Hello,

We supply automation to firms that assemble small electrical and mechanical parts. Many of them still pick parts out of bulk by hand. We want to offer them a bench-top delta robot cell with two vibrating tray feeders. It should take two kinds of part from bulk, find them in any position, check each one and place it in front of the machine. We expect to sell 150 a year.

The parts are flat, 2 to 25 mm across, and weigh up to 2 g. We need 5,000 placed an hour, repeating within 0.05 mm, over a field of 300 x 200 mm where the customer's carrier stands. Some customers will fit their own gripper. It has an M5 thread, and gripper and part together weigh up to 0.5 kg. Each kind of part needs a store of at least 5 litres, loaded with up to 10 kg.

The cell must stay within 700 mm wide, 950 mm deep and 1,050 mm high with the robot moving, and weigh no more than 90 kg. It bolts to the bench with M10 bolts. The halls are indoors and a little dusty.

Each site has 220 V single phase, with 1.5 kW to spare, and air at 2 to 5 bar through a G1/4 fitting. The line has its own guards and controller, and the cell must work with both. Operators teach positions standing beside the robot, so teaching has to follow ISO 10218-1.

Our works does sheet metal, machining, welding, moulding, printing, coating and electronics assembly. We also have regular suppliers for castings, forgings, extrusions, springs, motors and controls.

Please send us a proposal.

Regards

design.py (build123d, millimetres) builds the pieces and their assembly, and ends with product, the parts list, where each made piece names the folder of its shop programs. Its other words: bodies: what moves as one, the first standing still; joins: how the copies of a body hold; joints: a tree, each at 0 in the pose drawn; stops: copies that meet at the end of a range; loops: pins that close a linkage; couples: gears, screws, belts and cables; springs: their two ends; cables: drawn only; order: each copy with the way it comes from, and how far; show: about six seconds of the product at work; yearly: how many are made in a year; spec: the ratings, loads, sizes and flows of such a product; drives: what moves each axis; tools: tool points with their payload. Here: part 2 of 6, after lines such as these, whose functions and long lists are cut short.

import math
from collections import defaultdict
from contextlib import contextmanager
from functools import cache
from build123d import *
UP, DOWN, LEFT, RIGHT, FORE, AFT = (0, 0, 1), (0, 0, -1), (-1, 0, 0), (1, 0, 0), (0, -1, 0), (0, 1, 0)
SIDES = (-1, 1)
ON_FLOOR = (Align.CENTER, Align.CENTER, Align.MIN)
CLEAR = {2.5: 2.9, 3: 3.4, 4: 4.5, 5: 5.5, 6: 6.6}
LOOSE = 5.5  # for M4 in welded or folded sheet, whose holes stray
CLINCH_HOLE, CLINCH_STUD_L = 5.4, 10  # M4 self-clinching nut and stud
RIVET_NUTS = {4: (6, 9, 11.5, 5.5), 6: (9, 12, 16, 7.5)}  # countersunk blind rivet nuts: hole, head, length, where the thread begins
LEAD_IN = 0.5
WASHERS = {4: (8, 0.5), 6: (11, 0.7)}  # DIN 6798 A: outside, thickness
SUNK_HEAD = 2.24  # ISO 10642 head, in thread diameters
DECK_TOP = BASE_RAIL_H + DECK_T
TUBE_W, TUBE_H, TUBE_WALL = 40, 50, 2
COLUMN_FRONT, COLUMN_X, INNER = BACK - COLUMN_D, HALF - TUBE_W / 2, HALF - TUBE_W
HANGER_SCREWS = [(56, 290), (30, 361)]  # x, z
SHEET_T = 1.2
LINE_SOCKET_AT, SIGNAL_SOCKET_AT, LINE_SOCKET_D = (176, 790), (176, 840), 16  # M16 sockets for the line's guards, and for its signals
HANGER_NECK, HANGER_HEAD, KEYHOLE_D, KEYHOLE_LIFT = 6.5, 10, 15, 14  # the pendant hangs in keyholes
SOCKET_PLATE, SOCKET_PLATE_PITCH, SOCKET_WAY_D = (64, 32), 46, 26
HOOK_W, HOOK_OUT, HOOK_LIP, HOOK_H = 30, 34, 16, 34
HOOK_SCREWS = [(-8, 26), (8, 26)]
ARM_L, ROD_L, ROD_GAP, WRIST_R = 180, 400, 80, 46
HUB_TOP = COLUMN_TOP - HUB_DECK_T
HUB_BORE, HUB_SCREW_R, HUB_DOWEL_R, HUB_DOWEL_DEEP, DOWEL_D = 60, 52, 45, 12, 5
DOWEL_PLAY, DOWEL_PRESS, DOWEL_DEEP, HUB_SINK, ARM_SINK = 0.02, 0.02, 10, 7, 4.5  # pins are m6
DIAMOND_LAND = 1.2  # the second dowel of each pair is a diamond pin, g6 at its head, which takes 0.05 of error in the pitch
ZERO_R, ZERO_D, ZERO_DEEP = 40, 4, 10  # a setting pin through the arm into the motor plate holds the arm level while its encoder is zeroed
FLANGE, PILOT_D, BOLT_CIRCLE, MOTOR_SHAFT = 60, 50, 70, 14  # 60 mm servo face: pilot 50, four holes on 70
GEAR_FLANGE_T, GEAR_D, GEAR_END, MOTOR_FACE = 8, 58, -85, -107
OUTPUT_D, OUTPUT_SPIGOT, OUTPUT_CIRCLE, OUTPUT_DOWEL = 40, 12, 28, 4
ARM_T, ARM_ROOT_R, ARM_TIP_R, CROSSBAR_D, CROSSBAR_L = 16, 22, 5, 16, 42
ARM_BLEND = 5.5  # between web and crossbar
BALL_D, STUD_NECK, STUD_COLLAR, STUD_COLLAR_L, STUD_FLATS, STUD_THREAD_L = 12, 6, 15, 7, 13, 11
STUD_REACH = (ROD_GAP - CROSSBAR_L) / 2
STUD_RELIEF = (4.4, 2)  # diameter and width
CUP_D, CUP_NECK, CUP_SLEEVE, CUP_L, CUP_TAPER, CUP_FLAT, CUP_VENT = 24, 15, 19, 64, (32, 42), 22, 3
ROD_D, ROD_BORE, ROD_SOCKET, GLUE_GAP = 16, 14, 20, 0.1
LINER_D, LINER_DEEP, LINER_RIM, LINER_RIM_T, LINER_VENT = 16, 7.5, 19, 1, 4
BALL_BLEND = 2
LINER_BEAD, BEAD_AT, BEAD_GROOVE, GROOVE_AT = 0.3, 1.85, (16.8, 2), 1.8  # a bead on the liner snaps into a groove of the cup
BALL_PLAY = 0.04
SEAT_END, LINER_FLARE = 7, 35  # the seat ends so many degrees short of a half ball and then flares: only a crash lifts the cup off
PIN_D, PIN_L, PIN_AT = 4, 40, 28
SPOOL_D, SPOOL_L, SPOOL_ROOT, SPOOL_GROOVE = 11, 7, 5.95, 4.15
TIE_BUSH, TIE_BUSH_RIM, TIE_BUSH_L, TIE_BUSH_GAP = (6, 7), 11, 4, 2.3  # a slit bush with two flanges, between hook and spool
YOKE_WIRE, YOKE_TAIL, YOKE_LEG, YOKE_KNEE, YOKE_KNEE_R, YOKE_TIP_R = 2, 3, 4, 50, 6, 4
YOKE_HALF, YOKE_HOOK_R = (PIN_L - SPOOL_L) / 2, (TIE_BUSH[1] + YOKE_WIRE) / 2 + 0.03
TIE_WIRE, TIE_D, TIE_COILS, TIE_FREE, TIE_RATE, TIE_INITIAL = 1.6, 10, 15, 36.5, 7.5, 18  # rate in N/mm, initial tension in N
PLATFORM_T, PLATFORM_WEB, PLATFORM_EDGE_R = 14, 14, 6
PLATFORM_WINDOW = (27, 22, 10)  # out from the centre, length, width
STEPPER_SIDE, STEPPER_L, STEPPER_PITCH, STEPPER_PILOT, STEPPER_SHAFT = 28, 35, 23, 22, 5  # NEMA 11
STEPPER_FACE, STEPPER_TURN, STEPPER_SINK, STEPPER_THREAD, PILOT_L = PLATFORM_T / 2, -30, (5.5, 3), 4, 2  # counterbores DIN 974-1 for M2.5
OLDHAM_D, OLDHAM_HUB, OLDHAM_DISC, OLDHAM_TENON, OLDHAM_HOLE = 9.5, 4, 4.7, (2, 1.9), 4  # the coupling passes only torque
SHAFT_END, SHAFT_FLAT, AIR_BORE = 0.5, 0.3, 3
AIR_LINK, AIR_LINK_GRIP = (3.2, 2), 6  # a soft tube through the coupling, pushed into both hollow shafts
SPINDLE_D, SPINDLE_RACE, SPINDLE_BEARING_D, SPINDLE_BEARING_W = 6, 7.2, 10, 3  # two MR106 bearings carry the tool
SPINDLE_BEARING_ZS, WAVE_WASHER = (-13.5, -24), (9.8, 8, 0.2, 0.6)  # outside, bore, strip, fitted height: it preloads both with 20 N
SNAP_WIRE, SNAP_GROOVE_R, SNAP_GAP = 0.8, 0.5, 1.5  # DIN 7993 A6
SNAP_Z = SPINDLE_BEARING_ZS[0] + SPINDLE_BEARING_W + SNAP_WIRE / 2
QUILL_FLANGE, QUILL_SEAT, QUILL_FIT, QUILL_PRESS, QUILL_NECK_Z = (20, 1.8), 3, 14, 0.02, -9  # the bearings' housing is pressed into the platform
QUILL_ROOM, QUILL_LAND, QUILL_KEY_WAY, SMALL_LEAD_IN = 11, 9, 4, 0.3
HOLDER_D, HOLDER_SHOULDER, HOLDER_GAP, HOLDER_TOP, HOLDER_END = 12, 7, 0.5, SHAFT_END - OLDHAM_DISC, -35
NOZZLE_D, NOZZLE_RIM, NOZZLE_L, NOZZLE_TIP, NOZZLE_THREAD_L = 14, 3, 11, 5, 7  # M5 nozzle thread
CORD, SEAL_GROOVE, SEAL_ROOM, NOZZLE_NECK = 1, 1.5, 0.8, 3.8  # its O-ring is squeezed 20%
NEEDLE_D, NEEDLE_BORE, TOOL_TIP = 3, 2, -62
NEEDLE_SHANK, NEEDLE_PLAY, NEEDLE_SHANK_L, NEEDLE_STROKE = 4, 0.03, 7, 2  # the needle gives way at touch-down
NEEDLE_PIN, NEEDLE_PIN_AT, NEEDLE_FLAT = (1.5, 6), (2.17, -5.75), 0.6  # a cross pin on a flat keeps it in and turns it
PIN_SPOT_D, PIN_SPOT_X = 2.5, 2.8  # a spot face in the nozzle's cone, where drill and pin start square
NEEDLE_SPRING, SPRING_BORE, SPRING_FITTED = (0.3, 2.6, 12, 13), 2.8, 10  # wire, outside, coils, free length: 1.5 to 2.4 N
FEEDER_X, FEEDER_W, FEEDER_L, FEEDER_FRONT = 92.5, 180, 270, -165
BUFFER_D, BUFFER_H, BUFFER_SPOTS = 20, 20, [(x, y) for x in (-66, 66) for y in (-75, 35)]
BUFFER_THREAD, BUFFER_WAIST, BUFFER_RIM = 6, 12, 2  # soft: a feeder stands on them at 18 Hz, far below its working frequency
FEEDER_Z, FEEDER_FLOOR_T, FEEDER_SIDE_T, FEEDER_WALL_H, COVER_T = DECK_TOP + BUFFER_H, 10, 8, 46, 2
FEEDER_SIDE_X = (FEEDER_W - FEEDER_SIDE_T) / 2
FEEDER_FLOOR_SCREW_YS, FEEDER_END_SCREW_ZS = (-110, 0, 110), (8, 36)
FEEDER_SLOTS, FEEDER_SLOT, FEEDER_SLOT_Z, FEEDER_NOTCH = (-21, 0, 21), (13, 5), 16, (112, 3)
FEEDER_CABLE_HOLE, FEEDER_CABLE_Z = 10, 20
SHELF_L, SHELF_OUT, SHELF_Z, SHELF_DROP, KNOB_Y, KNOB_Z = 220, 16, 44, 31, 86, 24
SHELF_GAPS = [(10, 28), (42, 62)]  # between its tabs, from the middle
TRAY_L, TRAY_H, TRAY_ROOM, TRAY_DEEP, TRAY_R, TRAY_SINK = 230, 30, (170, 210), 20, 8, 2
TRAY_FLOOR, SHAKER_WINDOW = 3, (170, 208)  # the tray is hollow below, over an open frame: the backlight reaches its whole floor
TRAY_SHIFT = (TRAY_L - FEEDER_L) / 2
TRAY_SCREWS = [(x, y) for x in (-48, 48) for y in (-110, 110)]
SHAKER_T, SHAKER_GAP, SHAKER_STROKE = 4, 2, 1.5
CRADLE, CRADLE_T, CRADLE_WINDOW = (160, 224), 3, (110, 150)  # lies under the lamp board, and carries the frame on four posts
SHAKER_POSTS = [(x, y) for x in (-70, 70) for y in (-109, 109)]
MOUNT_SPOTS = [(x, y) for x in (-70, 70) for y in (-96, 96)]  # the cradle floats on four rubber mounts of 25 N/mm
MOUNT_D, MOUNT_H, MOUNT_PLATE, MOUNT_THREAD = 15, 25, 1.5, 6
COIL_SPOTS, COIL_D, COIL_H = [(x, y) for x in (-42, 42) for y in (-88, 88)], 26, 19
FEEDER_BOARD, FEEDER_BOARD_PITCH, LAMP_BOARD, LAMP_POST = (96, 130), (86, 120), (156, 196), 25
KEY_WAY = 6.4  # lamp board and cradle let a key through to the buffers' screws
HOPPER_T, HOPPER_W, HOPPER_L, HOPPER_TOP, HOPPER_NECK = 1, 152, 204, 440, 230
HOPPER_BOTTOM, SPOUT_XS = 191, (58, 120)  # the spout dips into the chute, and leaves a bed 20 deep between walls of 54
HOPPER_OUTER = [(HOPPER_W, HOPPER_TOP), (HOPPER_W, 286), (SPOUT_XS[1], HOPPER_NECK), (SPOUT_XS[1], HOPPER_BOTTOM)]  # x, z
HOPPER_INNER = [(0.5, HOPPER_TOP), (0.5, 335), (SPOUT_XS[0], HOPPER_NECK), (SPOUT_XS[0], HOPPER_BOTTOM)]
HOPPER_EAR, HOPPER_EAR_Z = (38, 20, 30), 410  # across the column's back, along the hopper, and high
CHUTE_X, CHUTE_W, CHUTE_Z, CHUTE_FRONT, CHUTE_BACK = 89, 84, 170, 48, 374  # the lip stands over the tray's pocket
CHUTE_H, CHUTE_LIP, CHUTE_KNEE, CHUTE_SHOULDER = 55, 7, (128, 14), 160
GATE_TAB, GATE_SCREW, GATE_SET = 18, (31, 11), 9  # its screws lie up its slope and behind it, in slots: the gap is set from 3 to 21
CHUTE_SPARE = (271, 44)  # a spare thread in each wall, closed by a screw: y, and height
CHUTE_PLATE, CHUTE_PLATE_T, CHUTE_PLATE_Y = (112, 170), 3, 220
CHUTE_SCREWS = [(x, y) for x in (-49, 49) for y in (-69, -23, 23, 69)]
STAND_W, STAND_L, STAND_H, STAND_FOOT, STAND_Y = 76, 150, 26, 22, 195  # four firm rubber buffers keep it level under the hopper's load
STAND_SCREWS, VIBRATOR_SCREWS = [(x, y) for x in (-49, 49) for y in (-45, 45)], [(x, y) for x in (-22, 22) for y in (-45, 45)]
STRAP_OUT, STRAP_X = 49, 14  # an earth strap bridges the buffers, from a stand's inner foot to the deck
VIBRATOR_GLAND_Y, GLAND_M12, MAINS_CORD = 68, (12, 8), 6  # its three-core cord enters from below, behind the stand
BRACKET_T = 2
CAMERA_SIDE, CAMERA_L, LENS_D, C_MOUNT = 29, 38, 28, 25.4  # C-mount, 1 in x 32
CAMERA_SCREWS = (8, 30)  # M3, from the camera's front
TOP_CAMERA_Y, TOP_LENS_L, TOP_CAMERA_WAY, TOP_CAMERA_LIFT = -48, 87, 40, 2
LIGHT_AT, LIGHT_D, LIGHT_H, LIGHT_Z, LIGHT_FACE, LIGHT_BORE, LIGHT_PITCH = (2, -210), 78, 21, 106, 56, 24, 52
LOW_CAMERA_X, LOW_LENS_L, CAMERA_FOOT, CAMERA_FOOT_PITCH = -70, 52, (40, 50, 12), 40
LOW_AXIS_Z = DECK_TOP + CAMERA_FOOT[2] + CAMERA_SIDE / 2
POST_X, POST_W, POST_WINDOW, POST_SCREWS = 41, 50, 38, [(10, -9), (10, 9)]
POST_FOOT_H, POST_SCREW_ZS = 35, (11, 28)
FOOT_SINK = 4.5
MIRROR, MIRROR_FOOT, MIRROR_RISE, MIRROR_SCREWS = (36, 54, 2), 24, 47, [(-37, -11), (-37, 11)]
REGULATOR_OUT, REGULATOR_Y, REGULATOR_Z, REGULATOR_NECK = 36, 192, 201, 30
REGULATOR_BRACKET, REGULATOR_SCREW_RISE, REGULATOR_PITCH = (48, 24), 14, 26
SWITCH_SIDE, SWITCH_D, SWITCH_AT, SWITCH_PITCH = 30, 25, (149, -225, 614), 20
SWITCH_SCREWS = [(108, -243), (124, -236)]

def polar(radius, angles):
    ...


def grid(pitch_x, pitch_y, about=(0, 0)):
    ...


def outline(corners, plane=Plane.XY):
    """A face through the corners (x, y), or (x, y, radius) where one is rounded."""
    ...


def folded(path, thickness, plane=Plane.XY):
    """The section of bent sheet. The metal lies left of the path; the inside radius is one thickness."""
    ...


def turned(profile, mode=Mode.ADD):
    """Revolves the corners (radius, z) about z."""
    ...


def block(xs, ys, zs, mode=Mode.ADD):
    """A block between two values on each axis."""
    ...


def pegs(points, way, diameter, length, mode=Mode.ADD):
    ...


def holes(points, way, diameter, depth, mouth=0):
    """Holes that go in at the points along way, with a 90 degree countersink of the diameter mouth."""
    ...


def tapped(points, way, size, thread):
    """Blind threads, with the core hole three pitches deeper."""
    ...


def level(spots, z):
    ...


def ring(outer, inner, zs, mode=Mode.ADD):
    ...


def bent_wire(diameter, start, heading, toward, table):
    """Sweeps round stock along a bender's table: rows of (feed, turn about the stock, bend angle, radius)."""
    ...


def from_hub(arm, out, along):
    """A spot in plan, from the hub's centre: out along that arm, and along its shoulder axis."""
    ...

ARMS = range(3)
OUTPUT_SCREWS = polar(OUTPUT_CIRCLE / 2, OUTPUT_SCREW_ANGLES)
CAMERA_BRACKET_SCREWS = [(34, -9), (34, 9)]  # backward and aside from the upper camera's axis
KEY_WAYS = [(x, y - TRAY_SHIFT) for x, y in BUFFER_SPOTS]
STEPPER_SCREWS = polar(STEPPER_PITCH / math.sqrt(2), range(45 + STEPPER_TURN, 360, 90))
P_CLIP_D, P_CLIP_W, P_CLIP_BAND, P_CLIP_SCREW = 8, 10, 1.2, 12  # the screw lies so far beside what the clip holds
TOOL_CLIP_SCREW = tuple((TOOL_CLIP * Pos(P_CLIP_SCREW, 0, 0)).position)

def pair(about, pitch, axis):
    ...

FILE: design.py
@cache
def make_upper_arm():
    lean = math.degrees(math.acos((ARM_ROOT_R - ARM_TIP_R) / ARM_L))
    root, tip = polar(ARM_ROOT_R, (lean, -lean)), [(ARM_L + x, y) for x, y in polar(ARM_TIP_R, (lean, -lean))]
    with BuildPart() as arm:
        with BuildSketch() as web:
            with BuildLine():
                ThreePointArc(root[0], (-ARM_ROOT_R, 0), root[1])
                Polyline(root[1], tip[1], tip[0], root[0])
            make_face()
            with Locations((ARM_L, 0)):
                Circle(CROSSBAR_D / 2)
            fillet(web.vertices().filter_by_position(Axis.X, ARM_L - CROSSBAR_D, ARM_L), ARM_BLEND)
        extrude(amount=ARM_T / 2, both=True)
        pegs([(ARM_L, 0, -CROSSBAR_L / 2)], UP, CROSSBAR_D, CROSSBAR_L)
        for side in SIDES:
            tapped([(ARM_L, 0, side * CROSSBAR_L / 2)], (0, 0, -side), 6, STUD_THREAD_L + 2)
        holes([(0, 0, -ARM_T / 2)], UP, OUTPUT_SPIGOT, ARM_T, mouth=OUTPUT_SPIGOT + 2 * LEAD_IN)  # H7
        holes([(OUTPUT_CIRCLE / 2, 0, -ARM_T / 2)], UP, OUTPUT_DOWEL + DOWEL_PLAY, ARM_T)
        holes([(ZERO_R, 0, -ARM_T / 2)], UP, ZERO_D, ARM_T)  # H7
        holes(level(OUTPUT_SCREWS, ARM_T / 2), DOWN, CLEAR[4], ARM_T)
        holes(level(OUTPUT_SCREWS, ARM_T / 2), DOWN, 8, ARM_SINK)
    return arm.part


# ---------------------------------------------------------------- ball joints; the origin is the ball's centre


def ball_on_neck(ball, neck):
    """Corners (radius, z) of a ball about the origin, from its lower pole to where it has blended into a neck above."""
    rise = math.sqrt((ball + BALL_BLEND) ** 2 - (neck + BALL_BLEND) ** 2)
    leg = math.tan(math.atan2(rise, neck + BALL_BLEND) / 2)
    return [(0, -ball), (ball, -ball, ball), (ball, ball * leg, ball), (neck, rise - BALL_BLEND * leg, BALL_BLEND)]


@cache
def make_ball_stud():
    """The M6 thread points along z."""
    neck, collar, seat, end = STUD_NECK / 2, STUD_REACH - STUD_COLLAR_L, STUD_REACH, STUD_REACH + STUD_THREAD_L
    relief, width = STUD_RELIEF[0] / 2, STUD_RELIEF[1]
    with BuildPart() as stud:
        turned([*ball_on_neck(BALL_D / 2, neck), (neck, collar - 2, BALL_BLEND), (STUD_COLLAR / 2, collar + 1), (STUD_COLLAR / 2, seat),
                (relief, seat), (relief, seat + width), (3, seat + width), (3, end - 0.7), (2.3, end), (0, end)])
        for side in SIDES:
            block((side * STUD_FLATS / 2, side * STUD_COLLAR), (-STUD_COLLAR, STUD_COLLAR), (0, seat), Mode.SUBTRACT)
    return stud.part


@cache
def make_cup():
    """The rod leaves along z, and the ball enters from +x."""
    neck, sleeve = CUP_NECK / 2, CUP_SLEEVE / 2
    with BuildPart() as cup:
        turned([*ball_on_neck(CUP_D / 2, neck), (neck, CUP_TAPER[0], BALL_BLEND), (sleeve, CUP_TAPER[1]), (sleeve, CUP_L), (0, CUP_L)])
        holes([(0, 0, CUP_L)], DOWN, ROD_D + GLUE_GAP, ROD_SOCKET, mouth=ROD_D + 2 * LEAD_IN)
        block((0, CUP_D), (-CUP_D, CUP_D), (-CUP_D, CUP_FLAT), Mode.SUBTRACT)
        holes([(0, 0, 0)], LEFT, LINER_D, LINER_DEEP)
        holes([(-GROOVE_AT, 0, 0)], LEFT, *BEAD_GROOVE)
        holes([(0, 0, 0)], LEFT, CUP_VENT, CUP_D)
        holes([(0, -CUP_D, PIN_AT)], AFT, PIN_D - DOWEL_PRESS, 2 * CUP_D)
    return cup.part


BEAD = [(LINER_D / 2 + LINER_BEAD, -BEAD_AT), (LINER_D / 2 + LINER_BEAD, -BEAD_AT - 0.5), (LINER_D / 2, -BEAD_AT - 1.7)]
SEAT_R = (BALL_D + BALL_PLAY) / 2
SEAT_EDGE = polar(SEAT_R, [-SEAT_END])[0]
LINER_MOUTH = (SEAT_EDGE[0] + (LINER_RIM_T - SEAT_EDGE[1]) * math.tan(math.radians(LINER_FLARE)), LINER_RIM_T)


@cache
def make_liner():
    """The ball enters from +z."""
    body = LINER_D / 2
    with BuildPart() as liner:
        turned([(0, LINER_RIM_T), (LINER_RIM / 2, LINER_RIM_T), (LINER_RIM / 2, 0), (body, 0), (body, -BEAD_AT), *BEAD, (body, LEAD_IN - LINER_DEEP),
            (body - LEAD_IN, -LINER_DEEP), (0, -LINER_DEEP)])
        turned([(0, SEAT_EDGE[1]), SEAT_EDGE, LINER_MOUTH, (0, LINER_RIM_T)], Mode.SUBTRACT)
        Sphere(SEAT_R, mode=Mode.SUBTRACT)
        holes([(0, 0, 0)], DOWN, LINER_VENT, LINER_DEEP)
    return liner.part


@cache
def make_spool():
    rim, root, end, groove = SPOOL_D / 2, SPOOL_ROOT / 2, SPOOL_L / 2, SPOOL_GROOVE / 2
    with BuildPart() as spool:
        turned([(0, -end), (rim, -end), (rim, -groove), (root, -groove), (root, groove), (rim, groove), (rim, end - LEAD_IN), (rim - LEAD_IN, end), (0, end)])
        holes([(0, 0, end)], DOWN, PIN_D - DOWEL_PRESS, SPOOL_L)
    return spool.part


YOKE_COS, YOKE_SIN = polar(1, [YOKE_KNEE])[0]
YOKE_SLANT = (YOKE_HALF - YOKE_KNEE_R * (1 - YOKE_COS) - YOKE_TIP_R * YOKE_COS) / YOKE_SIN
YOKE_REACH = YOKE_LEG + YOKE_KNEE_R * YOKE_SIN + YOKE_SLANT * YOKE_COS + YOKE_TIP_R * (1 - YOKE_SIN)
YOKE_TILT = math.degrees(math.atan2(YOKE_HOOK_R, YOKE_REACH))
YOKE_PATH = (YOKE_WIRE, (YOKE_TAIL, YOKE_HALF, YOKE_HOOK_R), LEFT, DOWN, [
    (YOKE_TAIL, 0, 180, YOKE_HOOK_R), (YOKE_LEG, 90, YOKE_KNEE, YOKE_KNEE_R), (YOKE_SLANT, 0, 180 - 2 * YOKE_KNEE, YOKE_TIP_R),
    (YOKE_SLANT, 0, YOKE_KNEE, YOKE_KNEE_R), (YOKE_LEG, -90, 180, YOKE_HOOK_R), (YOKE_TAIL, 0, 0, 0)])
# A tie pulls with 61 N, and with 110 N while a cup is lifted over its ball, well inside its spring's elastic range.
# It keeps a rod seated up to 500 N, and up to 300 N at full swing; a stop on the holding brakes puts at most 220 N on a rod
TIE_FITTED = round(ROD_GAP - 2 * math.hypot(YOKE_REACH, YOKE_HOOK_R) + YOKE_WIRE + 0.1, 1)  # inside the spring's eyes
TIE_BODY = TIE_COILS * TIE_WIRE + TIE_FITTED - TIE_FREE


@cache
def make_yoke():
    """Its hooks lie round the y axis, and its tip points along x."""
    with BuildPart() as yoke:
        bent_wire(*YOKE_PATH)
    return yoke.part


# ---------------------------------------------------------------- platform and tool


def platform_outline():
    half, inner, outer = CROSSBAR_L / 2, WRIST_R - PLATFORM_T / 2, WRIST_R + PLATFORM_T / 2
    tee = [(inner, -PLATFORM_WEB, 3.5), (inner, -half), (outer, -half), (outer, half), (inner, half), (inner, PLATFORM_WEB, 3.5)]
    return outline([(*from_hub(k, *corner[:2]), *corner[2:]) for k in ARMS for corner in tee])


@cache
def make_platform():
    half, top = CROSSBAR_L / 2, PLATFORM_T / 2
    out, long, wide = PLATFORM_WINDOW
    with BuildPart() as platform:
        extrude(platform_outline(), top, both=True)
        fillet(platform.edges().filter_by(lambda e: abs(e.length - CROSSBAR_L) < 0.01), PLATFORM_EDGE_R)
        with BuildSketch():
            with PolarLocations(out, 3, start_angle=-90):
                SlotOverall(long, wide, rotation=90)
        extrude(amount=top, both=True, mode=Mode.SUBTRACT)
        holes([(0, 0, top)], DOWN, STEPPER_PILOT, top - QUILL_SEAT, mouth=STEPPER_PILOT + 2 * LEAD_IN)  # H7, for the motor's pilot
        holes([(0, 0, QUILL_SEAT)], DOWN, QUILL_FIT, PLATFORM_T, mouth=QUILL_FIT + 2 * LEAD_IN)  # H7
        holes(level(STEPPER_SCREWS, -top), UP, CLEAR[2.5], PLATFORM_T)
        holes(level(STEPPER_SCREWS, -top), UP, *STEPPER_SINK)
        holes([TOOL_CLIP_SCREW], DOWN, 4, PLATFORM_T)
        for k in ARMS:
            for side in SIDES:
                tapped([(*from_hub(k, WRIST_R, side * half), 0)], (*from_hub(k, 0, -side), 0), 6, STUD_THREAD_L + 2)
    return platform.part


QUILL_TOP, QUILL_END = QUILL_SEAT + QUILL_FLANGE[1], SPINDLE_BEARING_ZS[1]
WAVE_Z = QUILL_END + SPINDLE_BEARING_W
QUILL_OUTSIDE = [(HOLDER_D / 2, QUILL_END), (HOLDER_D / 2, QUILL_NECK_Z - 1), ((QUILL_FIT + QUILL_PRESS) / 2, QUILL_NECK_Z),
    ((QUILL_FIT + QUILL_PRESS) / 2, QUILL_SEAT), (QUILL_FLANGE[0] / 2, QUILL_SEAT), (QUILL_FLANGE[0] / 2, QUILL_TOP)]
QUILL_UPPER_BORE = [(QUILL_ROOM / 2, QUILL_TOP), (QUILL_ROOM / 2, QUILL_NECK_Z), (SPINDLE_BEARING_D / 2, QUILL_NECK_Z - LEAD_IN),
    (SPINDLE_BEARING_D / 2, SPINDLE_BEARING_ZS[0]), (QUILL_LAND / 2, SPINDLE_BEARING_ZS[0])]
QUILL_LOWER_BORE = [(SPINDLE_BEARING_D / 2 + SMALL_LEAD_IN, QUILL_END), (SPINDLE_BEARING_D / 2, QUILL_END + SMALL_LEAD_IN),
    (SPINDLE_BEARING_D / 2, WAVE_Z + WAVE_WASHER[3]), (QUILL_LAND / 2, WAVE_Z + WAVE_WASHER[3])]
HOLDER_SCREW_Z = HOLDER_TOP - OLDHAM_HUB / 2


@cache
def make_quill():
    """The upper bearing rests on the land between the seats, and the lower one slides in its seat under the wave washer"""
    with BuildPart() as quill:
        turned([*QUILL_OUTSIDE, *QUILL_UPPER_BORE, *QUILL_LOWER_BORE[::-1]])  # seats H7
        holes([(0, 0, HOLDER_SCREW_Z)], AFT, QUILL_KEY_WAY, QUILL_FIT)  # way in to the coupling's screw
    return quill.part


HOLDER_STEP, HOLDER_FLAT_END = HOLDER_TOP - OLDHAM_HUB - 0.1, HOLDER_SCREW_Z - 1.5
HOLDER_OUTSIDE = [(STEPPER_SHAFT / 2 - SMALL_LEAD_IN, HOLDER_TOP), (STEPPER_SHAFT / 2 - 0.01, HOLDER_TOP - SMALL_LEAD_IN),
    (STEPPER_SHAFT / 2 - 0.01, HOLDER_STEP), (SPINDLE_D / 2, HOLDER_STEP - 0.6), (SPINDLE_D / 2, QUILL_END), (HOLDER_SHOULDER / 2, QUILL_END),
    (HOLDER_SHOULDER / 2, QUILL_END - HOLDER_GAP), (HOLDER_D / 2, QUILL_END - HOLDER_GAP), (HOLDER_D / 2, HOLDER_END)]
SNAP_ROOT = (SPINDLE_D - SNAP_WIRE) / 2


def shaft_flat(zs):
    """The flat for a coupling hub's set screw, toward +y."""
    block((-STEPPER_SHAFT, STEPPER_SHAFT), (STEPPER_SHAFT / 2 - SHAFT_FLAT, STEPPER_SHAFT), zs, Mode.SUBTRACT)

@cache
def make_nozzle_holder():
    with BuildPart() as holder:
        turned([(0, HOLDER_TOP), *HOLDER_OUTSIDE, (0, HOLDER_END)])  # k5 in the bearings
        with Locations((0, 0, SNAP_Z)):
            Torus(SNAP_ROOT + SNAP_GROOVE_R, SNAP_GROOVE_R, mode=Mode.SUBTRACT)
        shaft_flat((HOLDER_FLAT_END, HOLDER_TOP))
        holes([(0, 0, HOLDER_TOP)], DOWN, AIR_BORE, HOLDER_TOP - HOLDER_END)
        tapped([(0, 0, HOLDER_END)], UP, 5, NOZZLE_THREAD_L + 1.5)
        holes([(0, 0, HOLDER_END)], UP, NOZZLE_NECK + 2 * SEAL_ROOM, SEAL_GROOVE)
    return holder.part


@cache
def make_nozzle():
    """Its shoulder lies at z = 0."""
    with BuildPart() as nozzle:
        turned([(0, NOZZLE_THREAD_L), (2, NOZZLE_THREAD_L), (2.5, NOZZLE_THREAD_L - 0.5), (2.5, SEAL_GROOVE), (NOZZLE_NECK / 2, SEAL_GROOVE),
            (NOZZLE_NECK / 2, 0), (NOZZLE_D / 2, 0), (NOZZLE_D / 2, -NOZZLE_RIM),
                (NOZZLE_TIP / 2, 3 - NOZZLE_L), (NOZZLE_TIP / 2, -NOZZLE_L), (0, -NOZZLE_L)])
        holes([(0, 0, -NOZZLE_L)], UP, NEEDLE_BORE, NOZZLE_L + NOZZLE_THREAD_L)
        holes([(0, 0, -NOZZLE_L)], UP, SPRING_BORE, NEEDLE_SHANK_L + SPRING_FITTED)
        holes([(0, 0, -NOZZLE_L)], UP, NEEDLE_SHANK, NEEDLE_SHANK_L + NEEDLE_STROKE)  # H7
        holes([(-NOZZLE_D / 2, *NEEDLE_PIN_AT)], RIGHT, NEEDLE_PIN[0], NOZZLE_D)
        holes([(PIN_SPOT_X, *NEEDLE_PIN_AT)], RIGHT, PIN_SPOT_D, NOZZLE_D / 2)
    return nozzle.part


NEEDLE_OUT = HOLDER_END - NOZZLE_L - TOOL_TIP
NEEDLE_L = NEEDLE_OUT + NEEDLE_SHANK_L
FLAT_TOP = NEEDLE_OUT + NOZZLE_L + NEEDLE_PIN_AT[1] + NEEDLE_PIN[0] / 2
NEEDLE_FLAT_ZS = (FLAT_TOP - NEEDLE_PIN[0] - NEEDLE_STROKE, FLAT_TOP)


@cache
def make_needle():
    """Its tip lies at z = 0."""
    shank = NEEDLE_SHANK - NEEDLE_PLAY
    with BuildPart() as needle:
        ring(NEEDLE_D, NEEDLE_BORE, (0, NEEDLE_OUT))
        ring(shank, NEEDLE_BORE, (NEEDLE_OUT, NEEDLE_L))
        block((-shank, shank), (shank / 2 - NEEDLE_FLAT, shank), NEEDLE_FLAT_ZS, Mode.SUBTRACT)
    return needle.part


@cache
def make_needle_spring():
    wire, outside = NEEDLE_SPRING[:2]
    with BuildPart() as spring:
        ring(outside, outside - 2 * wire, (0, SPRING_FITTED))
    return spring.part


# ---------------------------------------------------------------- tray feeder; the origin is the middle of its floor's top face

FEEDER_SIDE_L = FEEDER_L - 2 * COVER_T
FEEDER_SIDE_SCREWS = [(s * FEEDER_SIDE_X, y) for s in SIDES for y in FEEDER_FLOOR_SCREW_YS]
FEEDER_END_SCREWS = [(s * FEEDER_SIDE_X, z) for s in SIDES for z in FEEDER_END_SCREW_ZS]
SHAKER_Z = FEEDER_WALL_H + SHAKER_GAP


@cache
def make_feeder_floor():
    under = -FEEDER_FLOOR_T
    with BuildPart() as floor:
        with BuildSketch():
            RectangleRounded(FEEDER_W, FEEDER_L, 1)
        extrude(amount=under)
        holes(level(BUFFER_SPOTS, under), UP, CLEAR[6], FEEDER_FLOOR_T)
        holes(level(FEEDER_SIDE_SCREWS, under), UP, CLEAR[3], FEEDER_FLOOR_T)
        holes([(x, y + TRAY_SHIFT, under) for x, y in COIL_SPOTS], UP, CLEAR[4], FEEDER_FLOOR_T, mouth=SUNK_HEAD * 4)
        holes([(x, y + TRAY_SHIFT, under) for x, y in MOUNT_SPOTS], UP, CLEAR[4], FEEDER_FLOOR_T)
        holes(level(grid(*FEEDER_BOARD_PITCH, (0, TRAY_SHIFT)), under), UP, 3, FEEDER_FLOOR_T)
    return floor.part


@cache
def make_feeder_side():
    with BuildPart() as side:
        Box(FEEDER_SIDE_T, FEEDER_SIDE_L, FEEDER_WALL_H, align=ON_FLOOR)
        tapped([(0, y, 0) for y in FEEDER_FLOOR_SCREW_YS], UP, 3, 8)
        for end in SIDES:
            tapped([(0, end * FEEDER_SIDE_L / 2, z) for z in FEEDER_END_SCREW_ZS], (0, -end, 0), 3, 8)
        holes([(-FEEDER_SIDE_T / 2, s * KNOB_Y, KNOB_Z) for s in SIDES], RIGHT, 4, FEEDER_SIDE_T)
    return side.part


@cache
def make_feeder_front():
    with BuildPart() as panel:
        with BuildSketch():
            Rectangle(FEEDER_W, FEEDER_WALL_H, align=(Align.CENTER, Align.MIN))
            with Locations((0, FEEDER_WALL_H)):
                Rectangle(*FEEDER_NOTCH, align=(Align.CENTER, Align.MAX), mode=Mode.SUBTRACT)
            with Locations(*[(x, FEEDER_SLOT_Z) for x in FEEDER_SLOTS]):
                SlotOverall(*FEEDER_SLOT, mode=Mode.SUBTRACT)
        extrude(amount=COVER_T)
        holes(level(FEEDER_END_SCREWS, 0), UP, CLEAR[3], COVER_T)
    return panel.part


@cache
def make_feeder_back():
    """Closes the back, and the top behind the tray."""
    top = FEEDER_WALL_H + 2 * COVER_T
    with BuildPart() as cover:
        extrude(folded([(0, 0), (0, top), (TRAY_L - FEEDER_L + 3, top)], COVER_T, Plane.YZ), FEEDER_W / 2, both=True)
        holes([(x, 0, z) for x, z in FEEDER_END_SCREWS], FORE, CLEAR[3], COVER_T)
        holes([(0, 0, FEEDER_CABLE_Z)], FORE, FEEDER_CABLE_HOLE, COVER_T)
    return cover.part


@cache
def make_feeder_shelf():
    """Hangs on the feeder's outer side, which is x = 0."""
    low, band = SHELF_Z - SHELF_DROP, SHELF_Z - 11
    with BuildPart() as shelf:
        extrude(folded([(SHELF_OUT, SHELF_Z), (0, SHELF_Z), (0, low)], COVER_T, Plane.XZ), SHELF_L / 2, both=True)
        for side in SIDES:
            for start, end in SHELF_GAPS:
                block((0, COVER_T), (side * start, side * end), (low, band), Mode.SUBTRACT)
        holes([(0, s * KNOB_Y, KNOB_Z) for s in SIDES], RIGHT, CLEAR[4], COVER_T)
    return shelf.part


@cache
def make_shaker_cradle():
    with BuildPart() as cradle:
        with BuildSketch():
            RectangleRounded(*CRADLE, 4)
            RectangleRounded(*CRADLE_WINDOW, 5, mode=Mode.SUBTRACT)
        extrude(amount=CRADLE_T)
        holes(level(COIL_SPOTS, CRADLE_T), DOWN, CLEAR[4], CRADLE_T, mouth=SUNK_HEAD * 4)
        holes(level(MOUNT_SPOTS, 0), UP, CLEAR[4], CRADLE_T)
        holes(level(SHAKER_POSTS, 0), UP, CLEAR[3], CRADLE_T)
        holes(level(KEY_WAYS, 0), UP, KEY_WAY, CRADLE_T)
    return cradle.part


@cache
def make_shaker_frame():
    with BuildPart() as frame:
        with BuildSketch():
            RectangleRounded(FEEDER_W, TRAY_L, 4)
            RectangleRounded(*SHAKER_WINDOW, TRAY_R, mode=Mode.SUBTRACT)
        extrude(amount=SHAKER_T)
        holes(level(SHAKER_POSTS, SHAKER_T), DOWN, CLEAR[3], SHAKER_T, mouth=SUNK_HEAD * 3)
        holes(level(TRAY_SCREWS, 0), UP, 3, SHAKER_T)
    return frame.part


@cache
def make_tray():
    with BuildPart() as tray:
        with BuildSketch():
            RectangleRounded(FEEDER_W, TRAY_L, 4)
        extrude(amount=TRAY_H)
        for z, depth in ((TRAY_H, -TRAY_DEEP), (0, TRAY_H - TRAY_DEEP - TRAY_FLOOR)):
            with BuildSketch(Plane.XY.offset(z)):
                RectangleRounded(*TRAY_ROOM, TRAY_R)
            extrude(amount=depth, mode=Mode.SUBTRACT)
        holes(level(TRAY_SCREWS, TRAY_H), DOWN, CLEAR[3], TRAY_H)
        holes(level(TRAY_SCREWS, TRAY_H), DOWN, 6, TRAY_SINK)
    return tray.part


# ---------------------------------------------------------------- hoppers and chutes; the right-hand ones

HOPPER_SIDE_L = HOPPER_L - 2 * HOPPER_T


def hopper_end(screws):
    """Flat in x and y, where y is the height above the outlet."""
    edge = [(x, z - HOPPER_BOTTOM, bend * HOPPER_T) for (x, z), bend in zip(HOPPER_OUTER + HOPPER_INNER[::-1], (0, 2, 1, 0, 0, 1, 2, 0))]
    with BuildPart() as end:
        extrude(outline(edge), HOPPER_T / 2, both=True)
        if screws:
            holes([(x, z - HOPPER_BOTTOM, -HOPPER_T / 2) for x, z in screws], UP, CLINCH_HOLE, HOPPER_T)
    return end.part


@cache
def make_hopper_front():
    return hopper_end(HANGER_SCREWS)


@cache
def make_hopper_back():
    return hopper_end([])


@cache
def make_hopper_inner_wall():
    with BuildPart() as wall:
        extrude(folded([(x, z - HOPPER_BOTTOM) for x, z in HOPPER_INNER], HOPPER_T, Plane.XZ), HOPPER_SIDE_L / 2, both=True)
    return wall.part


def hopper_outer_wall(side):
    with BuildPart() as wall:
        extrude(folded([(side * x, z - HOPPER_BOTTOM) for x, z in HOPPER_OUTER[::-side]], HOPPER_T, Plane.XZ), HOPPER_SIDE_L / 2, both=True)
    return wall.part


@cache
def make_hopper_left_wall():
    return hopper_outer_wall(-1)


@cache
def make_hopper_right_wall():
    return hopper_outer_wall(1)


@cache
def make_hopper_ear():
    """One leg is welded to the hopper's outer wall; the other lies on the column's back."""
    across, along, tall = HOPPER_EAR
    with BuildPart() as ear:
        extrude(folded([(0, along), (0, 0), (across, 0)], BRACKET_T), tall / 2, both=True)
        holes([(COLUMN_X - HOPPER_W, 0, 0)], AFT, LOOSE, BRACKET_T)
    return ear.part


CHUTE_INSIDE = CHUTE_W - 2 * SHEET_T
GATE_RUN, GATE_RISE = CHUTE_SHOULDER - CHUTE_KNEE[0], CHUTE_H - CHUTE_KNEE[1]
GATE_L, GATE_ANGLE = round(math.hypot(GATE_RUN, GATE_RISE)), math.degrees(math.atan2(GATE_RISE, GATE_RUN))
GATE_SLOT = tuple(Vector(CHUTE_KNEE) + Vector(GATE_SCREW[0], -GATE_SCREW[1]).rotate(Axis.Z, GATE_ANGLE))[:2]


@cache
def make_chute():
    half = CHUTE_W / 2
    with BuildPart() as chute:
        extrude(folded([(-half, CHUTE_H), (-half, 0), (half, 0), (half, CHUTE_H)], SHEET_T, Plane.XZ.offset(-CHUTE_BACK)), CHUTE_BACK - CHUTE_FRONT)
        nose = [(CHUTE_FRONT, CHUTE_LIP), CHUTE_KNEE, (CHUTE_SHOULDER, CHUTE_H), (CHUTE_FRONT, CHUTE_H)]
        extrude(outline(nose, Plane.YZ), half, both=True, mode=Mode.SUBTRACT)
        with BuildSketch(Plane.YZ):
            with Locations(GATE_SLOT):
                SlotCenterToCenter(2 * GATE_SET, CLEAR[4], rotation=90)
        extrude(amount=half, both=True, mode=Mode.SUBTRACT)
        holes([(-half, *CHUTE_SPARE)], RIGHT, CLINCH_HOLE, CHUTE_W)
    return chute.part


@cache
def make_chute_end():
    half = CHUTE_W / 2
    with BuildPart() as end:
        extrude(outline([(-half, 0, 2 * SHEET_T), (half, 0, 2 * SHEET_T), (half, CHUTE_H), (-half, CHUTE_H)]), SHEET_T)
    return end.part


@cache
def make_chute_gate():
    """Its slope runs along y, and its tabs point along -z."""
    half, (up, behind) = CHUTE_INSIDE / 2, GATE_SCREW
    with BuildPart() as gate:
        extrude(folded([(half, -GATE_TAB), (half, 0), (-half, 0), (-half, -GATE_TAB)], SHEET_T, Plane.XZ.offset(-GATE_L)), GATE_L)
        extrude(outline([(0, -2 * SHEET_T), (0, -GATE_TAB), (GATE_L / 2, -GATE_TAB)], Plane.YZ), half, both=True, mode=Mode.SUBTRACT)
        holes([(-half, up, -behind)], RIGHT, CLINCH_HOLE, CHUTE_INSIDE)
    return gate.part


@cache
def make_chute_divider():
    end, top = (size - 2 for size in CHUTE_KNEE)
    with BuildPart() as divider:
        extrude(outline([(CHUTE_FRONT, SHEET_T), (end, SHEET_T), (end, top), (CHUTE_FRONT, CHUTE_LIP, 2)]), SHEET_T / 2, both=True)
    return divider.part


@cache
def make_chute_plate():
    with BuildPart() as plate:
        with BuildSketch():
            RectangleRounded(*CHUTE_PLATE, 5)
            RectangleRounded(CHUTE_W - 30, CHUTE_PLATE[1] - 40, 10, mode=Mode.SUBTRACT)
        extrude(amount=CHUTE_PLATE_T)
        holes(level(CHUTE_SCREWS, 0), UP, CLEAR[5], CHUTE_PLATE_T)
    return plate.part


@cache
def make_chute_stand():
    half, foot, under = STAND_W / 2 - BRACKET_T, STAND_W / 2 + STAND_FOOT, STAND_H - BRACKET_T
    with BuildPart() as stand:
        extrude(folded([(-foot, 0), (-half, 0), (-half, under), (half, under), (half, 0), (foot, 0)], BRACKET_T, Plane.XZ), STAND_L / 2, both=True)
        holes(level(STAND_SCREWS, 0), UP, CLEAR[6], BRACKET_T)
        holes(level(VIBRATOR_SCREWS, under), UP, CLEAR[5], BRACKET_T)
        holes([(-STRAP_OUT, 0, 0)], UP, CLINCH_HOLE, BRACKET_T)
    return stand.part


# ---------------------------------------------------------------- brackets


@cache
def make_camera_bracket():
    """Stands on the hub deck; the upper camera's axis is z."""
    side = CAMERA_SIDE / 2
    with BuildPart() as bracket:
        extrude(folded([(side, CAMERA_L), (side, 0), (CAMERA_BRACKET_SCREWS[0][0] + 8, 0)], BRACKET_T, Plane.XZ), side + 2, both=True)
        holes(level(CAMERA_BRACKET_SCREWS, 0), UP, CLEAR[4], BRACKET_T)
        holes([(side, 0, z + TOP_CAMERA_LIFT) for z in CAMERA_SCREWS], RIGHT, CLEAR[3], BRACKET_T)
    return bracket.part


@cache
def make_camera_foot():
    with BuildPart() as foot:
        Box(*CAMERA_FOOT, align=ON_FLOOR)
        top = CAMERA_FOOT[2]
        ears, under = [(0, s * CAMERA_FOOT_PITCH / 2, top) for s in SIDES], [(CAMERA_L / 2 - z, 0, 0) for z in CAMERA_SCREWS]
        holes(ears, DOWN, CLEAR[4], top)
        holes(ears, DOWN, 8, FOOT_SINK)
        holes(under, UP, CLEAR[3], top)
        holes(under, UP, 6.5, FOOT_SINK)
    return foot.part


@cache
def make_light_foot():
    """The ring light's axis is z."""
    face = POST_X - BRACKET_T
    with BuildPart() as foot:
        extrude(folded([(0, 0), (face, 0), (face, POST_FOOT_H)], BRACKET_T, Plane.XZ), POST_W / 2, both=True)
        holes(level(POST_SCREWS, 0), UP, CLEAR[4], BRACKET_T)
        holes([(face, 0, z) for z in POST_SCREW_ZS], LEFT, CLINCH_HOLE, BRACKET_T)
    return foot.part


@cache
def make_light_post():
    """The ring light's axis is z."""
    top = LIGHT_Z - DECK_TOP
    with BuildPart() as post:
        extrude(folded([(POST_X, 0), (POST_X, top), (-LIGHT_PITCH / 2 - 5, top)], BRACKET_T, Plane.XZ), POST_W / 2, both=True)
        holes([(POST_X, 0, z) for z in POST_SCREW_ZS], LEFT, CLEAR[4], BRACKET_T)
        holes([(0, 0, top)], DOWN, POST_WINDOW, BRACKET_T)
        holes(level(pair((0, 0), LIGHT_PITCH, "x"), top), DOWN, CLEAR[3], BRACKET_T)
    return post.part


MIRROR_KNEE = DECK_TOP - LOW_AXIS_Z + (MIRROR[2] + BRACKET_T) * math.sqrt(2)  # puts the silvering where the two optical axes cross


@cache
def make_mirror_carrier():
    with BuildPart() as carrier:
        extrude(folded([(MIRROR_KNEE - MIRROR_FOOT, 0), (MIRROR_KNEE, 0), (MIRROR_KNEE + MIRROR_RISE, MIRROR_RISE)], BRACKET_T, Plane.XZ), MIRROR[0] / 2 + 1,
            both=True)
        holes(level(MIRROR_SCREWS, 0), UP, CLEAR[4], BRACKET_T)
    return carrier.part


@cache
def make_regulator_bracket():
    """The regulator's axis is z, and the column lies toward +x."""
    wide, tall = REGULATOR_BRACKET
    with BuildPart() as bracket:
        extrude(folded([(-wide / 2, 0), (REGULATOR_OUT, 0), (REGULATOR_OUT, tall)], BRACKET_T, Plane.XZ), wide / 2, both=True)
        fillet(bracket.edges().filter_by(Axis.Z).group_by(Axis.X)[0], wide / 2 - 2)
        holes([(0, 0, 0)], UP, REGULATOR_NECK + 0.5, BRACKET_T)
        holes([(REGULATOR_OUT, s * REGULATOR_PITCH / 2, REGULATOR_SCREW_RISE) for s in SIDES], LEFT, CLEAR[4], BRACKET_T)
    return bracket.part


@cache
def make_switch_bracket():
    """Hangs under the hub deck; the origin is the middle of the vacuum switch's back."""
    half, top = SWITCH_SIDE / 2, HUB_TOP - SWITCH_AT[2]
    screws = [(x - SWITCH_AT[0], y - SWITCH_AT[1], top) for x, y in SWITCH_SCREWS]
    with BuildPart() as bracket:
        extrude(folded([(BRACKET_T, -half), (BRACKET_T, top), (-SWITCH_D, top)], BRACKET_T, Plane.YZ), half, both=True)
        block((screws[0][0] - 7, -half), (-SWITCH_D, -2 * BRACKET_T - 1), (top - BRACKET_T, top))
        holes(screws, DOWN, CLEAR[4], BRACKET_T)
        holes([(s * SWITCH_PITCH / 2, 0, -8) for s in SIDES], AFT, CLEAR[3], BRACKET_T)
        holes([(0, 0, 4)], AFT, 12, BRACKET_T)
    return bracket.part


@cache
def make_cable_hook():
    """The cabinet's wall is x = 0."""
    with BuildPart() as hook:
        extrude(folded([(0, HOOK_H), (0, 0), (HOOK_OUT, 0), (HOOK_OUT, HOOK_LIP)], BRACKET_T, Plane.XZ), HOOK_W / 2, both=True)
        holes([(0, y, z) for y, z in HOOK_SCREWS], RIGHT, CLEAR[4], BRACKET_T)
    return hook.part


@cache
def make_socket_plate():
    """Carries the pendant's socket over its hole in the right column"""
    with BuildPart() as plate:
        with BuildSketch():
            RectangleRounded(*SOCKET_PLATE[::-1], 4)
        extrude(amount=-BRACKET_T)
        holes([(0, 0, 0)], DOWN, LINE_SOCKET_D + 0.3, BRACKET_T)
        holes(level(pair((0, 0), SOCKET_PLATE_PITCH, "y"), 0), DOWN, LOOSE, BRACKET_T)
    return plate.part


# ---------------------------------------------------------------- bought: standard parts; a screw's shank points along -z

CAP_HEADS = {2.5: (4.5, 2.5, 2), 3: (5.5, 3, 2.5), 4: (7, 4, 3), 5: (8.5, 5, 4), 6: (10, 6, 5)}  # ISO 4762: diameter, height, key
BUTTON_HEADS = {3: (5.7, 1.65, 2), 4: (7.6, 2.2, 2.5)}  # ISO 7380
SUNK_KEYS = {3: 2, 4: 2.5, 6: 4}  # ISO 10642
SCREW_STANDARDS = {"Cap": "ISO4762", "Button": "ISO7380", "Countersunk": "ISO10642", "Set": "ISO4026"}


def hexagon(across_flats, zs, mode=Mode.ADD):
    with BuildSketch(Plane.XY.offset(zs[0])) as shape:
        RegularPolygon(across_flats / 2, 6, major_radius=False)
    extrude(shape.sketch, zs[1] - zs[0], mode=mode)


def slab(size, radius, zs, about=(0, 0), mode=Mode.ADD):
    """A rectangle with round corners between two heights."""
    with BuildSketch(Plane.XY.offset(zs[0])) as shape:
        with Locations(about):
            RectangleRounded(*size, radius)
    extrude(shape.sketch, zs[1] - zs[0], mode=mode)


@cache
def make_screw(kind, size, length):
    r, tip = size / 2, 0.12 * size
    if kind == "Cap":
        across, top, key = CAP_HEADS[size]
        head = [(r, 0), (across / 2, 0), (across / 2, 0.9 * top), (across / 2 - 0.1 * top, top)]
    elif kind == "Button":
        across, top, key = BUTTON_HEADS[size]
        head = [(r, 0), (across / 2, 0), (across / 2, 0.15 * top), (0.4 * across, 0.65 * top), (0.65 * key, top)]
    elif kind == "Countersunk":
        top, key, head = 0, SUNK_KEYS[size], [(r, r - SUNK_HEAD * r), (SUNK_HEAD * r, 0)]
    else:
        top, key, head = 0, r, [(r, 0)]
    with BuildPart() as screw:
        turned([(0, -length), (r - tip, -length), (r, tip - length), *head, (0, top)])
        hexagon(key, (top - 0.45 * size, top), Mode.SUBTRACT)
    return screw.part


@cache
def make_tie_spring():
    """Stretched along z about the origin; its eyes lie in the xz plane."""
    r, top = (TIE_D - TIE_WIRE) / 2, (TIE_FITTED + TIE_WIRE) / 2
    coil, leg = Edge.make_helix(TIE_BODY / TIE_COILS, TIE_BODY, r, center=(0, 0, -TIE_BODY / 2)), top - r - TIE_BODY / 2
    with BuildPart() as spring:
        sweep(Plane(coil @ 0, z_dir=coil % 0) * Face(Wire.make_circle(TIE_WIRE / 2)), coil, is_frenet=True)
        for end in SIDES:
            bent_wire(0.96 * TIE_WIRE, (r, -end * 0.2, end * TIE_BODY / 2), (0, 0, end), LEFT, [(leg, 0, 180, r), (leg, 0, 0, 0)])
    return spring.part


@cache
def make_tie_bush():
    """Its slit lies toward +x."""
    bore, outside = TIE_BUSH
    with BuildPart() as bush:
        ring(TIE_BUSH_RIM, bore, (-TIE_BUSH_L / 2, TIE_BUSH_L / 2))
        ring(TIE_BUSH_RIM, outside, (-TIE_BUSH_GAP / 2, TIE_BUSH_GAP / 2), Mode.SUBTRACT)
        block((0, TIE_BUSH_RIM), (-0.25, 0.25), (-TIE_BUSH_L, TIE_BUSH_L), Mode.SUBTRACT)
    return bush.part


@cache
def make_dowel(diameter, length):
    r, end = diameter / 2, diameter / 10
    with BuildPart() as dowel:
        turned([(0, 0), (r - end, 0), (r, end), (r, length - end), (r - end, length), (0, length)])
    return dowel.part


@cache
def make_diamond_pin():
    """A dowel whose upper half is relieved, so that it touches its hole only toward +y and -y."""
    r, land = DOWEL_D / 2, DIAMOND_LAND / 2
    with BuildPart() as pin:
        add(make_dowel(DOWEL_D, 2 * DOWEL_DEEP))
        for side in SIDES:
            relief = [(side * x, y) for x, y in ((land, -r), (r, -r), (r, r), (land, r), (0.8 * r, 0))]
            extrude(outline(relief, Plane.XY.offset(DOWEL_DEEP)), DOWEL_DEEP, mode=Mode.SUBTRACT)
    return pin.part


@cache
def make_spring_pin(diameter, length):
    with BuildPart() as pin:
        ring(diameter, 0.6 * diameter, (-length / 2, length / 2))
        block((0, diameter), (-0.1, 0.1), (-length, length), Mode.SUBTRACT)
    return pin.part


@cache
def make_snap_ring():
    """Its gap lies toward -y."""
    with BuildPart() as snap:
        Torus(SPINDLE_D / 2, SNAP_WIRE / 2)
        block((-SNAP_GAP / 2, SNAP_GAP / 2), (-SPINDLE_D, 0), (-SNAP_WIRE, SNAP_WIRE), Mode.SUBTRACT)
    return snap.part


@cache
def make_wave_washer():
    """Three waves, pressed to their fitted height."""
    outside, bore, strip, height = WAVE_WASHER
    waves = [(a, (height - strip) * (1 + math.cos(math.radians(3 * a))) / 2) for a in range(0, 360, 15)]
    rims = [Edge.make_spline([(*polar(diameter / 2, [a])[0], z) for a, z in waves], periodic=True) for diameter in (bore, outside)]
    with BuildPart() as washer:
        add(Solid.extrude(Face.make_surface_from_curves(*rims), (0, 0, strip)))
    return washer.part


@cache
def make_spindle_inner_ring():
    with BuildPart() as race:
        ring(SPINDLE_RACE, SPINDLE_D, (0, SPINDLE_BEARING_W))
    return race.part


@cache
def make_spindle_outer_ring():
    """With the balls and their shields."""
    bore = SPINDLE_BEARING_D - (SPINDLE_RACE - SPINDLE_D)
    with BuildPart() as race:
        ring(SPINDLE_BEARING_D, bore, (0, SPINDLE_BEARING_W))
        ring(bore, SPINDLE_RACE + 0.1, (0.2, SPINDLE_BEARING_W - 0.2))
    return race.part


def tenon(turn, zs, mode=Mode.ADD):
    """An Oldham coupling's tenon or slot, along y if turn is 0."""
    with Locations(Pos(0, 0, zs[0]) * Rot(0, 0, turn)):
        Box(OLDHAM_TENON[0], OLDHAM_D, zs[1] - zs[0], align=ON_FLOOR, mode=mode)


@cache
def make_coupling_hub():
    """Its shaft ends at z = 0, with the tenon below; the set screw comes from +y."""
    with BuildPart() as hub:
        tenon(0, (-OLDHAM_TENON[1], 0))
        pegs([(0, 0, 0)], UP, OLDHAM_D, OLDHAM_HUB)
        ring(OLDHAM_D, STEPPER_SHAFT, (-OLDHAM_TENON[1], OLDHAM_HUB), Mode.INTERSECT)
        holes([(0, 0, OLDHAM_HUB / 2)], AFT, 2, OLDHAM_D)
    return hub.part


@cache
def make_coupling_disc():
    slot = OLDHAM_TENON[1] + 0.1
    with BuildPart() as disc:
        ring(OLDHAM_D, OLDHAM_HOLE, (0, OLDHAM_DISC))
        tenon(0, (0, slot), Mode.SUBTRACT)
        tenon(90, (OLDHAM_DISC - slot, OLDHAM_DISC), Mode.SUBTRACT)
    return disc.part


AIR_LINK_L = OLDHAM_DISC + 2 * AIR_LINK_GRIP


@cache
def make_air_link():
    with BuildPart() as tube:
        ring(*AIR_LINK, (0, AIR_LINK_L))
    return tube.part


@cache
def make_nut(size):
    flats, height = {3: (5.5, 2.4), 4: (7, 3.2)}[size]
    with BuildPart() as nut:
        hexagon(flats, (0, height))
        holes([(0, 0, 0)], UP, size, height)
    return nut.part


@cache
def make_clinch_nut():
    with BuildPart() as nut:
        turned([(2, -0.9), (CLINCH_HOLE / 2, -0.9), (CLINCH_HOLE / 2, 0), (3.95, 0), (3.95, 2), (2, 2)])
    return nut.part


@cache
def make_clinch_stud():
    with BuildPart() as stud:
        turned([(0, 0), (2, 0), (2, CLINCH_STUD_L - 0.5), (1.5, CLINCH_STUD_L), (0, CLINCH_STUD_L)])
    return stud.part


@cache
def make_rivet_nut(size):
    hole, head, length, plain = RIVET_NUTS[size]
    neck = size / 2 + 0.4
    with BuildPart() as nut:
        turned([(neck, 0), (head / 2, 0), (hole / 2, (hole - head) / 2), (hole / 2, -length), (size / 2, -length), (size / 2, -plain), (neck, -plain)])
    return nut.part


@cache
def make_o_ring(bore):
    with BuildPart() as seal:
        Torus((bore + CORD) / 2, CORD / 2)
    return seal.part


@cache
def make_standoff(height):
    with BuildPart() as post:
        hexagon(5.5, (0, height))
        pegs([(0, 0, 0)], DOWN, 3, 6)
        holes([(0, 0, height)], DOWN, 3, 6)
    return post.part


@cache
def make_bush(hole, wall, cord=None):
    """A snap-in cable bush, its flange on z = 0 and its slit barbs behind the wall; with cord it grips a cable of that diameter."""
    rim, bore, catch = hole / 2, (cord or hole - 2.4) / 2, -wall - 0.1
    with BuildPart() as bush:
        turned([(bore, catch - 2.5), (rim - 0.3, catch - 2.5), (rim + 0.5, catch), (rim, catch), (rim, 0), (rim + 1.5, 0), (rim + 1.5, 1.5), (bore, 1.5, 1)])
        for across in ((hole + 2, 1.2), (1.2, hole + 2)):
            block(*[(-span / 2, span / 2) for span in across], (catch - 2.5, min(catch + 8, 0)), Mode.SUBTRACT)
    return bush.part

@cache
def make_slot_grommet(tall, wide, wall=TUBE_WALL):
    """Lines a slot in a wall whose face is z = 0."""
    with BuildPart() as grommet:
        for zs, lip in (((0, 1), 3), ((-wall, 0), 0), ((-wall - 1, -wall), 3)):
            with BuildSketch(Plane.XY.offset(zs[0])):
                SlotOverall(tall + lip, wide + lip)
                SlotOverall(tall - 2, wide - 2, mode=Mode.SUBTRACT)
            extrude(amount=zs[1] - zs[0])
    return grommet.part


CLIP_PAD = 1


@cache
def make_cable_clip():
    """A self-adhesive pad with a tie; the cable runs along x."""
    with BuildPart() as clip:
        slab((12, 12), 1, (0, CLIP_PAD))
        with BuildSketch(Plane.YZ):
            with Locations((0, CLIP_PAD + 3)):
                RectangleRounded(10, 8, 2)
                RectangleRounded(8, 6, 1, mode=Mode.SUBTRACT)
        extrude(amount=1.25, both=True)
    return clip.part


P_CLIP_AXIS = P_CLIP_D / 2 + P_CLIP_BAND


@cache
def make_p_clip():
    """Screwed shut; what it holds runs along y, and its screw lies toward +x."""
    half = P_CLIP_W / 2
    with BuildPart() as clip:
        pegs([(0, -half, P_CLIP_AXIS)], AFT, 2 * P_CLIP_AXIS, P_CLIP_W)
        block((0, P_CLIP_SCREW), (-half, half), (0, 2 * P_CLIP_BAND))
        pegs([(P_CLIP_SCREW, 0, 0)], UP, P_CLIP_W, 2 * P_CLIP_BAND)
        holes([(0, -half, P_CLIP_AXIS)], AFT, P_CLIP_D, P_CLIP_W)
        holes([(P_CLIP_SCREW, 0, 0)], UP, CLEAR[4], 2 * P_CLIP_BAND)
    return clip.part


@cache
def make_cable_gland():
    """Its thread points along -z."""
    size, length = GLAND_M12
    with BuildPart() as gland:
        turned([(0, -length), (size / 2, -length), (size / 2, 14), (7.2, 14), (7.2, 21, 3), (0, 21)])
        for zs in ((0, 5), (7, 15)):  # body and dome nut
            hexagon(15, zs)
        holes([(0, 0, -length)], UP, MAINS_CORD, length + 21)
    return gland.part


TOOL_LINES = ((4, 12), (4, -12))  # vacuum tube and motor lead: diameter, and angle round the rod
TOOL_LINE_SPOTS = [polar((ROD_D + size) / 2, [angle])[0] for size, angle in TOOL_LINES]


@cache
def make_cable_tie():
    """Round a rod along z, and the tool lines on its +x side."""
    reach = ROD_D / 2 + TOOL_LINES[0][0] + 0.3
    with BuildPart() as tie:
        for band, mode in ((1, Mode.ADD), (0, Mode.SUBTRACT)):
            radius = ROD_D / 2 + band
            extrude(outline([(-radius, -radius, radius), (reach + band, -radius, radius), (reach + band, radius, radius), (-radius, radius, radius)]), 1.25,
                both=True, mode=mode)
        block((0, 5), (-ROD_D / 2 - 3.6, -ROD_D / 2 - 0.5), (-2.35, 2.35))
    return tie.part


@cache
def make_toothed_washer(size):
    outside, thickness = WASHERS[size]
    with BuildPart() as washer:
        ring(outside, size + 0.3, (0, thickness))
    return washer.part


HANGER_GAP = SHEET_T + 0.5


@cache
def make_keyhole_stud():
    """Its thread points along -z; its head is coned on both sides, and finds its own way through a keyhole."""
    neck, head = HANGER_NECK / 2, HANGER_HEAD / 2
    brim = HANGER_GAP + head - neck
    with BuildPart() as stud:
        turned([(0, -8), (2.5, -8), (2.5, 0), (neck, 0), (neck, HANGER_GAP), (head, brim), (head, brim + 0.5), (2.3, brim + 3.5), (0, brim + 3.5)])
        hexagon(3, (brim + 0.5, brim + 3.5), Mode.SUBTRACT)
    return stud.part


@cache
def make_thumb_knob():
    with BuildPart() as knob:
        turned([(0, -8), (2, -8), (2, 0), (9, 0), (10, 16, 3), (0, 16)])
    return knob.part


@cache
def make_rubber_buffer():
    rim, waist = BUFFER_D / 2, BUFFER_WAIST / 2
    with BuildPart() as buffer:
        turned([(0, 0), (rim, 0), (rim, BUFFER_RIM), (waist, BUFFER_RIM + 4, 5), (waist, BUFFER_H - BUFFER_RIM - 4, 5), (rim, BUFFER_H - BUFFER_RIM),
            (rim, BUFFER_H), (0, BUFFER_H)])
        holes([(0, 0, 0)], UP, 6, BUFFER_THREAD)
        holes([(0, 0, BUFFER_H)], DOWN, 6, BUFFER_THREAD)
    return buffer.part


@cache
def make_chute_buffer():
    with BuildPart() as buffer:
        with BuildSketch():
            Circle(BUFFER_D / 2)
        extrude(amount=BUFFER_H)
        holes([(0, 0, 0)], UP, 6, BUFFER_THREAD)
        holes([(0, 0, BUFFER_H)], DOWN, 6, BUFFER_THREAD)
    return buffer.part


MOUNT_BUSH = (6.2, MOUNT_THREAD + 1)


@cache
def make_mount_plate():
    """One end of a rubber mount, with its closed threaded bush."""
    with BuildPart() as plate:
        pegs([(0, 0, 0)], UP, MOUNT_D - 0.6, MOUNT_PLATE)
        pegs([(0, 0, 0)], UP, *MOUNT_BUSH)
        holes([(0, 0, 0)], UP, 4, MOUNT_THREAD)
    return plate.part


@cache
def make_mount_rubber():
    with BuildPart() as rubber:
        pegs([(0, 0, MOUNT_PLATE)], UP, MOUNT_D, MOUNT_H - 2 * MOUNT_PLATE)
        holes([(0, 0, 0)], UP, *MOUNT_BUSH)
        holes([(0, 0, MOUNT_H)], DOWN, *MOUNT_BUSH)
    return rubber.part


@cache
def make_carbon_rod():
    with BuildPart() as rod:
        ring(ROD_D, ROD_BORE, (CUP_L - ROD_SOCKET, ROD_L - CUP_L + ROD_SOCKET))
    return rod.part


# ---------------------------------------------------------------- bought: servo motor and gearbox, in the shoulder's frame

FRONT_BEARING, BACK_BEARING = (15, 35, (-117, -106)), (10, 30, (-174, -165))  # 6202 and 6200
CARRIER_BEARING, CARRIER_BEARING_ZS = (25, 37, (0, 7)), (-44, -30)  # 6805
STATOR, BRAKE, ENCODER = (52, 29, (-162, -120)), (50, 14, (-196, -178)), (44, 12, (-211, -202))
RING_GEAR, SEAL_D, RUN = 46, 32, 0.05
COLLET_SCREW = (3, -11, MOTOR_FACE + 12)


def motor_section(zs):
    """The square body, with a groove along each corner for the flange screws."""
    with BuildSketch(Plane.XY.offset(zs[0])) as section:
        RectangleRounded(FLANGE, FLANGE, 4)
        with Locations(*polar(BOLT_CIRCLE / 2 + 5.5, (45, 135, 225, 315))):
            RectangleRounded(18, 18, 5, mode=Mode.SUBTRACT)
    extrude(section.sketch, zs[1] - zs[0])
